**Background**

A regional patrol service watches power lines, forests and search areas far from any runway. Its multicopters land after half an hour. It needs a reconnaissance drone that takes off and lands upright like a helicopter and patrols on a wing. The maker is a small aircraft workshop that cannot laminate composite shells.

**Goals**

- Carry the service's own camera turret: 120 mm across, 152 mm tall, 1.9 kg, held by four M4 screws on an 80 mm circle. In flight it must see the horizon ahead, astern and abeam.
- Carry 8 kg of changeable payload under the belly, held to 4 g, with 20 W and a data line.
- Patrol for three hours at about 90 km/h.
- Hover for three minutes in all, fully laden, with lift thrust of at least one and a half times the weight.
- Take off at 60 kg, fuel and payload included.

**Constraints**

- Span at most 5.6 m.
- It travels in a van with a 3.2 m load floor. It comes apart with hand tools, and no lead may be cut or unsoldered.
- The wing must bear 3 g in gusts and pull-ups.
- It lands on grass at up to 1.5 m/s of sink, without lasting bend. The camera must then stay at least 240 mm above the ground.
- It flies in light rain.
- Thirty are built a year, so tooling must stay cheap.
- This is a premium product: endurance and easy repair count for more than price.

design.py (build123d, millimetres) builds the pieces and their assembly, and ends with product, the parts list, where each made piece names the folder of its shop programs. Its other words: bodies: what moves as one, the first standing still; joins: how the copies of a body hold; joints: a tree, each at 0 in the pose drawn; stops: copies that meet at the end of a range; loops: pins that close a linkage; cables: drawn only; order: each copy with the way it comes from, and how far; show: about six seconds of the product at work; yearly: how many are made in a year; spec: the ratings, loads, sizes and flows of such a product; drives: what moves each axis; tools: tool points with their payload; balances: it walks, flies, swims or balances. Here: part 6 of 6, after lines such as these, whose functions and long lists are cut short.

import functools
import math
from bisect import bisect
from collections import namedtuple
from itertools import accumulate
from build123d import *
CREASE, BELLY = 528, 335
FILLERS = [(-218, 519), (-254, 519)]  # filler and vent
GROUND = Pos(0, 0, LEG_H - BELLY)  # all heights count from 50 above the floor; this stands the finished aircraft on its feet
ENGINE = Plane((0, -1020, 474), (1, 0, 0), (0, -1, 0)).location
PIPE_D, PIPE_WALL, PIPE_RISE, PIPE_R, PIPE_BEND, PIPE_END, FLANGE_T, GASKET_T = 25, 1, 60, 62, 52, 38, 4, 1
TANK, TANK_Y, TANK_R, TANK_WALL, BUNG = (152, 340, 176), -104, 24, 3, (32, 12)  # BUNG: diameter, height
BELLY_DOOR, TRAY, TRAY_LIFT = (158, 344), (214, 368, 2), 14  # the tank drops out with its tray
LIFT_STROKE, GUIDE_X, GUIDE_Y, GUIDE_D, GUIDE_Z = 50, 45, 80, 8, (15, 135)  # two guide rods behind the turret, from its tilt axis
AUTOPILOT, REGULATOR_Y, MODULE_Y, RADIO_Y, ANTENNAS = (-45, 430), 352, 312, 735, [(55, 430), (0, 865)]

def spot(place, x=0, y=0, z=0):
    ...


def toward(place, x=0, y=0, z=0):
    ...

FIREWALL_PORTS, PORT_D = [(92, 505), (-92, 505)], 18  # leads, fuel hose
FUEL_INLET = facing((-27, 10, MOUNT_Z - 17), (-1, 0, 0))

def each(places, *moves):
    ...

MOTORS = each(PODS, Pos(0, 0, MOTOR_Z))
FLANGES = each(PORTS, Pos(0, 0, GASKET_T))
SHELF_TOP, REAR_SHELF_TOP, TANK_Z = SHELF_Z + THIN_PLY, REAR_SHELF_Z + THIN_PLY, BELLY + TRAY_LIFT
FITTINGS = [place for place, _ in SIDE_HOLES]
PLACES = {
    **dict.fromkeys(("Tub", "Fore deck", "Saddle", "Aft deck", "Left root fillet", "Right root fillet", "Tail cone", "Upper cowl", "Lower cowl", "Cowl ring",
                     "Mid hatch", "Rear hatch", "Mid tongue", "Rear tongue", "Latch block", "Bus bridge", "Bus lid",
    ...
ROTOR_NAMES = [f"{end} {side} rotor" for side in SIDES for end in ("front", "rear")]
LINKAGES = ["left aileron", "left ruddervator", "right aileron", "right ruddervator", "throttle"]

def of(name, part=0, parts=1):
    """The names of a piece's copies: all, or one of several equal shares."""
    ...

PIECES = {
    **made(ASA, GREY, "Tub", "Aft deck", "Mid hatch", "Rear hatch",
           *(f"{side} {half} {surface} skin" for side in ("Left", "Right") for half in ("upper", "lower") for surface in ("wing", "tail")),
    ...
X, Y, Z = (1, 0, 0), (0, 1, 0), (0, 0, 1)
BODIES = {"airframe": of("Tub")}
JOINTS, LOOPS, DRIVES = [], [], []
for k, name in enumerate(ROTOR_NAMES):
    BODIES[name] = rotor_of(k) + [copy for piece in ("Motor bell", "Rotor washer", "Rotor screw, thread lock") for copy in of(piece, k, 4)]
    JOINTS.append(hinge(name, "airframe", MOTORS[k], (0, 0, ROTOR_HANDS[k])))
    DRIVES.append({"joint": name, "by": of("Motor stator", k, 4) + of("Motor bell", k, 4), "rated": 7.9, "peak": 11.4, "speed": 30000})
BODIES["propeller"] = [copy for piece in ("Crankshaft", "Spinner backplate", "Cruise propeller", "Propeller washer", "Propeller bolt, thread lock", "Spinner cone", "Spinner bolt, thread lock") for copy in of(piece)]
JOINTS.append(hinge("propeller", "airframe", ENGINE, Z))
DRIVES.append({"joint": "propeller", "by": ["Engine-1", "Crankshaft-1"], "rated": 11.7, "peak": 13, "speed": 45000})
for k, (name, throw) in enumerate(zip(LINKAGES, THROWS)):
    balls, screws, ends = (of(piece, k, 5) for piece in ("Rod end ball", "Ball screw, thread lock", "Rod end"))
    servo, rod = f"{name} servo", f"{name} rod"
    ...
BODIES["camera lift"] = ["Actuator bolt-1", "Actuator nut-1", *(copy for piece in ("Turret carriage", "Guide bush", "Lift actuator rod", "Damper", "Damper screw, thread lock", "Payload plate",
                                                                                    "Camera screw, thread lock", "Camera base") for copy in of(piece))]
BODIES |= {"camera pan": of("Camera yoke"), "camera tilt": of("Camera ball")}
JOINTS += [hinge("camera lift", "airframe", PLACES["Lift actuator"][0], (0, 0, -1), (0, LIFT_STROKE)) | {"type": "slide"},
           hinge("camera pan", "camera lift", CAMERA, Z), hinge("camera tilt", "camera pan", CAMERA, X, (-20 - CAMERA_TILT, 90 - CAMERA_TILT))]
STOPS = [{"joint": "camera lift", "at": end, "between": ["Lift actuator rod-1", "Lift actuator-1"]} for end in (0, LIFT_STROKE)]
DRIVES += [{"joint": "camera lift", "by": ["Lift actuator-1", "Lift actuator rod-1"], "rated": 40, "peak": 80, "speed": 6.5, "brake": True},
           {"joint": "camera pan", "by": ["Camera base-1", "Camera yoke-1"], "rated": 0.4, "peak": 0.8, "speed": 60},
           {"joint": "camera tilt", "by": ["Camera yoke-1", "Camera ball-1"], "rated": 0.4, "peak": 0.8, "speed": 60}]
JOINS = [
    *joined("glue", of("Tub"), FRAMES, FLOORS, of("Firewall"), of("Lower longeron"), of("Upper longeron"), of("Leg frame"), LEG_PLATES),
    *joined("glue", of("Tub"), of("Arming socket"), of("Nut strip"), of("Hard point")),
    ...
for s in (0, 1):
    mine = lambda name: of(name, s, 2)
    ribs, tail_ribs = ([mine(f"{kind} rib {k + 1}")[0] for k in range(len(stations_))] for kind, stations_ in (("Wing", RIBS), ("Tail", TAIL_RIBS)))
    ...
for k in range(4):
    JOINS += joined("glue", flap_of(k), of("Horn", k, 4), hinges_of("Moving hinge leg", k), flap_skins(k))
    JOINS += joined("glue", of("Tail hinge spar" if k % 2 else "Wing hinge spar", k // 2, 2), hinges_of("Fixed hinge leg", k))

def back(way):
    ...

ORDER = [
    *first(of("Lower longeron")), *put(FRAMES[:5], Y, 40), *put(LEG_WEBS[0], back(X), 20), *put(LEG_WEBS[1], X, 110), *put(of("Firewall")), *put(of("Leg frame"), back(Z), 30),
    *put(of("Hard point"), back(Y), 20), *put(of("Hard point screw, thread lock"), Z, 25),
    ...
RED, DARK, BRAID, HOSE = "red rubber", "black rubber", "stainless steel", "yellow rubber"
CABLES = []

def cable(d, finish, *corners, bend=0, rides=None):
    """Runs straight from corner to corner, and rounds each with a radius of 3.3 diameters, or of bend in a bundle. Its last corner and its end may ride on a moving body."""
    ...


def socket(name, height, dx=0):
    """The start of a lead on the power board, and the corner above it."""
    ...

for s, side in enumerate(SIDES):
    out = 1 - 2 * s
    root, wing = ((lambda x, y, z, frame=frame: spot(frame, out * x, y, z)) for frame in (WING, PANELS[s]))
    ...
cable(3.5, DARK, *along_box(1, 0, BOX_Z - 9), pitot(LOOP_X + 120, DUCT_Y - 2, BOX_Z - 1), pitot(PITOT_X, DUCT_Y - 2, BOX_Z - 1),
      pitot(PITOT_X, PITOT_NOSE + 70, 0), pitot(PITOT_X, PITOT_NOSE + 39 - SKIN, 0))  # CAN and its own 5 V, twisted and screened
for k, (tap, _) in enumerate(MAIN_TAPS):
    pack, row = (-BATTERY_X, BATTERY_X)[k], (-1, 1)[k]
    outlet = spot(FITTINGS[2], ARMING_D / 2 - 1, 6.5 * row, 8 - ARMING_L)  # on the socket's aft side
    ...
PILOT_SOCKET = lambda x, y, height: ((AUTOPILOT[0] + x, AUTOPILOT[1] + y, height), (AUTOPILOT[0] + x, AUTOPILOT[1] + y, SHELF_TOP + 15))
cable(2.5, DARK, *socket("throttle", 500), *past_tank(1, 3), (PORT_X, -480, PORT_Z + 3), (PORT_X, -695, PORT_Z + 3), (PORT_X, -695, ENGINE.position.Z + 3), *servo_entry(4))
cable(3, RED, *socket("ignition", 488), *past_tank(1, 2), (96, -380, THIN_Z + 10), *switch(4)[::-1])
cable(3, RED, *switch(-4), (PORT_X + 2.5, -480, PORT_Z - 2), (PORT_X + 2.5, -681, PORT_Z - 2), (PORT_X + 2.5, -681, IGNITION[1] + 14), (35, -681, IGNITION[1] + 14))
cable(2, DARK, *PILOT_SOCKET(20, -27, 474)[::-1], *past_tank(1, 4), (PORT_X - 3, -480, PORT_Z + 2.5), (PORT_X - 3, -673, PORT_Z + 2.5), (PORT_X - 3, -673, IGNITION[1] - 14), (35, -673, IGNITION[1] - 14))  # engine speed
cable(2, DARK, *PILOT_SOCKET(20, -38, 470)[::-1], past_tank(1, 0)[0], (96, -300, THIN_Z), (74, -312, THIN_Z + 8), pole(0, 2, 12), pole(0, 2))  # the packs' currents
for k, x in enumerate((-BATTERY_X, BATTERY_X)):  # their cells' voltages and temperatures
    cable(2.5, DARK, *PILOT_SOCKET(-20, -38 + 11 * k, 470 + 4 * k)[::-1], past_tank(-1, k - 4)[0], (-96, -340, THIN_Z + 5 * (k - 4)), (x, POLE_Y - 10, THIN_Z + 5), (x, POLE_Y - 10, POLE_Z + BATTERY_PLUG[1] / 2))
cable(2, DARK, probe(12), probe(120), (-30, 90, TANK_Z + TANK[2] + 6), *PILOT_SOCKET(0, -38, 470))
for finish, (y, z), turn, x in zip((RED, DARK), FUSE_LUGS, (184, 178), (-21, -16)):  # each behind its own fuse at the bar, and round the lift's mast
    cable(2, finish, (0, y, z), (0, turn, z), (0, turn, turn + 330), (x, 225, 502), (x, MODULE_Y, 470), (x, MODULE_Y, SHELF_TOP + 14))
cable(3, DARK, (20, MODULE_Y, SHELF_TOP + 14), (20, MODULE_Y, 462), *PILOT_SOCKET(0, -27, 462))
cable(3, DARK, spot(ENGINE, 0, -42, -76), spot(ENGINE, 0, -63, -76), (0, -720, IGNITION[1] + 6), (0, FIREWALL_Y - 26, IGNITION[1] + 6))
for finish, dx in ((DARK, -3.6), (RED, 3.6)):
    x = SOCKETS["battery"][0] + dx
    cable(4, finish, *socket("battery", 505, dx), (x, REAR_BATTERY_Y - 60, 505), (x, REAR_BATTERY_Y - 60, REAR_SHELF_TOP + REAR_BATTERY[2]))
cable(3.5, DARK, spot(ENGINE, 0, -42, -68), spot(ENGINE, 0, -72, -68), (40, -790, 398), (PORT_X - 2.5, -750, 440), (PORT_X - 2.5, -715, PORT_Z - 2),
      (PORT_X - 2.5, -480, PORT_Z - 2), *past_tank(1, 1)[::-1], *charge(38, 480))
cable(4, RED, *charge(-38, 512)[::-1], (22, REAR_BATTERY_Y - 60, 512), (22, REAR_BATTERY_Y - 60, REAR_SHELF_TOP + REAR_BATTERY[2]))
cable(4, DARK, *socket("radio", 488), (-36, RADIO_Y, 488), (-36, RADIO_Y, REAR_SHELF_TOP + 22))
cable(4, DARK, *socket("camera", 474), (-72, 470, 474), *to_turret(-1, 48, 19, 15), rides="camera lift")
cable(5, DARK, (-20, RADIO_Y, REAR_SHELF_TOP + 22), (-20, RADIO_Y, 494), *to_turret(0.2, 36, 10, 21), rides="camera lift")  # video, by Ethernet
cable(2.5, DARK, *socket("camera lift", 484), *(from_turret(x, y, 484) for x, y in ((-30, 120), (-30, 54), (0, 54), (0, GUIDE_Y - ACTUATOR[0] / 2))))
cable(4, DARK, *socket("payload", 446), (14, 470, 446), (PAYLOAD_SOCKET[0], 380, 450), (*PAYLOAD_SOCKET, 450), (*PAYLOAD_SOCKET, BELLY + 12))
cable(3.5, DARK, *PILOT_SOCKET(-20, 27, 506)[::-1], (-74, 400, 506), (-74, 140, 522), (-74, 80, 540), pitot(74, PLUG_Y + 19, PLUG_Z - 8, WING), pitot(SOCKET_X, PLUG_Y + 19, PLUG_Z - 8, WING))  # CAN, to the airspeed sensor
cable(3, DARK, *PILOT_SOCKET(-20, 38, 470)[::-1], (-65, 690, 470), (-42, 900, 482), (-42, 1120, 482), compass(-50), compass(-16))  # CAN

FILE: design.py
cable(5, DARK, *socket("autopilot", 456), *PILOT_SOCKET(0, 38, 456))
cable(3, DARK, (ANTENNAS[0][0] - 30, ANTENNAS[0][1], SHELF_TOP + 6), (AUTOPILOT[0] + 35, ANTENNAS[0][1], SHELF_TOP + 6))
cable(3, DARK, (0, ANTENNAS[1][1] - 30, REAR_SHELF_TOP + 6), (0, ANTENNAS[1][1] - 48, REAR_SHELF_TOP + 6), (55, ANTENNAS[1][1] - 80, 474), (55, 495, 474), *PILOT_SOCKET(20, 38, 466))

nipple = lambda x, y: spot(PLACES["Tank bung"][0], x, y, 2)
filler = lambda k: (spot(FITTINGS[k], z=-45), spot(FITTINGS[k], z=-16))
HOSE_X, HOSE_Z = FIREWALL_PORTS[1]
cable(6, HOSE, nipple(0, -24), nipple(0, -130), (HOSE_X, -380, HOSE_Z + 10), (HOSE_X, -620, HOSE_Z), (HOSE_X, -700, HOSE_Z), spot(ENGINE * FUEL_INLET, z=55), spot(ENGINE * FUEL_INLET))
cable(6, HOSE, nipple(-24, -7), nipple(-56, -7), nipple(-56, FILLERS[0][0] - TANK_Y), *filler(0))
cable(6, HOSE, nipple(-24, 7), nipple(-80, 7), (-72, -160, 572), (-56, -254, 568), *filler(1))  # the vent rises in a loop
PIPE_MOUTH = Pos(PIPE_R, 0, PIPE_RISE) * Rot(0, PIPE_BEND, 0) * Pos(-PIPE_R, 0, PIPE_END)
SPIN = lambda turns: {name: 360 * turns for name in ROTOR_NAMES}
STICK = lambda roll, pitch: {f"{name} servo": angle for name, angle in zip(LINKAGES, (roll, pitch, -roll, pitch))}

product = {
    "name": "VTOL fixed-wing reconnaissance drone",
    "yearly": 30,
    "pieces": PIECES,
    "bodies": BODIES,
    "joins": JOINS,
    "joints": JOINTS,
    "stops": STOPS,
    "loops": LOOPS,
    "drives": DRIVES,
    "tools": [{"on": "Hard point-1", "at": list(spot(GROUND, 0, TANK_Y, BELLY - TRAY_LIFT)), "payload_kg": 8}],
    "balances": True,
    # Lift rail, 51.8 V, 230 A in a laden hover (four minutes on a charge) and 525 A for seconds: two 14S packs in parallel, so that each pack, plug, 25 mm2 lead
    #   and slow 300 A fuse carries half, 263 A at the most, and a hover goes on if one opens. The arming plug breaks both plus leads and cuts all four rotors;
    #   it is worked with the rotors stopped, and the stop from afar is the radio's disarm, which drops the controllers' signals and the ignition's switch.
    #   From the bus bars a pair of 8 AWG leads runs through the root connector to the boom's connector, where each lift unit's own leads go on to its 150 A controller
    #   (131 A at full torque), which feeds its motor and its lamp. The power module's thin pair has a 2 A fuse on each bar.
    # Avionics rail, 7.4 V, 7 A, 10 A with further payload, and 22 A with that, the turret's lift and three servos stalled: the 2S pack feeds the power board by an XT60 plug,
    #   and each outlet has its own fuse: 5 A for each of five servos (4.3 A at stall), 4 A for the payload's socket (3 A), 3 A for camera (2 A), radio (1.1 A)
    #   and ignition (1.2 A), 2 A for the turret's lift (0.5 A) and for the regulator. The outlets bear 8.5 A.
    #   The ignition runs through a switch that the autopilot works and through the kill switch, which stops the engine.
    #   In flight the engine's alternator keeps that pack charged: three phases to the charge regulator, and a pair from there to the pack.
    # Logic rail, 5 V, 0.9 A, from the board's regulator and, as the autopilot's second supply, from the lift rail by the power module:
    #   autopilot, both satellite receivers, the compass, the airspeed sensor and the level probe.
    # Signals: the autopilot's ten outputs reach controllers, servos and the turret's lift through the board and the wing trunks. Into the autopilot plug the receivers, the arming
    #   socket's current sensors, both packs' monitors, the power module's voltage sensor, the level probe and the ignition box's speed output; the engine's Hall pickup goes
    #   to the ignition box. Compass and airspeed sensor each have a CAN port and a screened lead that brings their supply and return, shared with no servo.
    #   The camera has its own drivers and encoders, takes its orders through the board, as does the payload, and sends video to the radio by a lead of its own.
    "cables": CABLES,
    "order": ORDER,
    "show": [
        {"move": SPIN(3), "seconds": 1.5, "steady": True},
        {"move": {**SPIN(6), "propeller": 1080, "throttle servo": 35, "camera lift": LIFT_STROKE}, "seconds": 1.5, "steady": True},
        {"move": {"propeller": 2160, **STICK(20, 25), "camera pan": 90, "camera tilt": 40}, "seconds": 1.2, "steady": True},
        {"move": {"propeller": 3240, **STICK(-20, -25), "camera pan": -90, "camera tilt": -40}, "seconds": 1.2, "steady": True},
        {"move": {**SPIN(8), "propeller": 3960, **STICK(0, 0), "throttle servo": 0, "camera lift": 0, "camera pan": 0, "camera tilt": 0}, "seconds": 1, "steady": True},
    ],
    # 60 kg at take-off, less 6 kg of fuel and 8 kg of further payload.
    # Without laminated shells this one has 50.8 kg of pieces and 3 kg of cables, and takes off at 68 kg on 1089 N of lift.
    "spec": {"grams": 46000, "volts": 51.8, "loads": [
        *({"on": copy, "newtons": 275, "way": list(toward(motor, *Z))} for copy, motor in zip(of("Motor bell"), MOTORS)),  # a rotor's full thrust
        {"on": "Crankshaft-1", "newtons": 260, "way": list(back(Y))},  # the propeller's static thrust
        *({"on": copy, "newtons": 80, "way": list(back(Z))} for copy in of("Hard point")),  # the further payload at 4 g
    ], "flows": [  # the petrol runs in hoses of 3 mm bore from the tank's dip tube to the carburettor; only the vent and the exhausts are listed
        {"of": "air", "bar": 0, "in": list(spot(GROUND * FITTINGS[1], z=12)), "out": list(spot(GROUND * FITTINGS[1], z=-15)), "bore": 2},
        *({"of": "gas", "bar": 0, "in": list(spot(flange, z=-5)), "out": list(spot(flange * PIPE_MOUTH, z=-2)), "bore": 20} for flange in each([GROUND], *FLANGES)),
    ]},
}
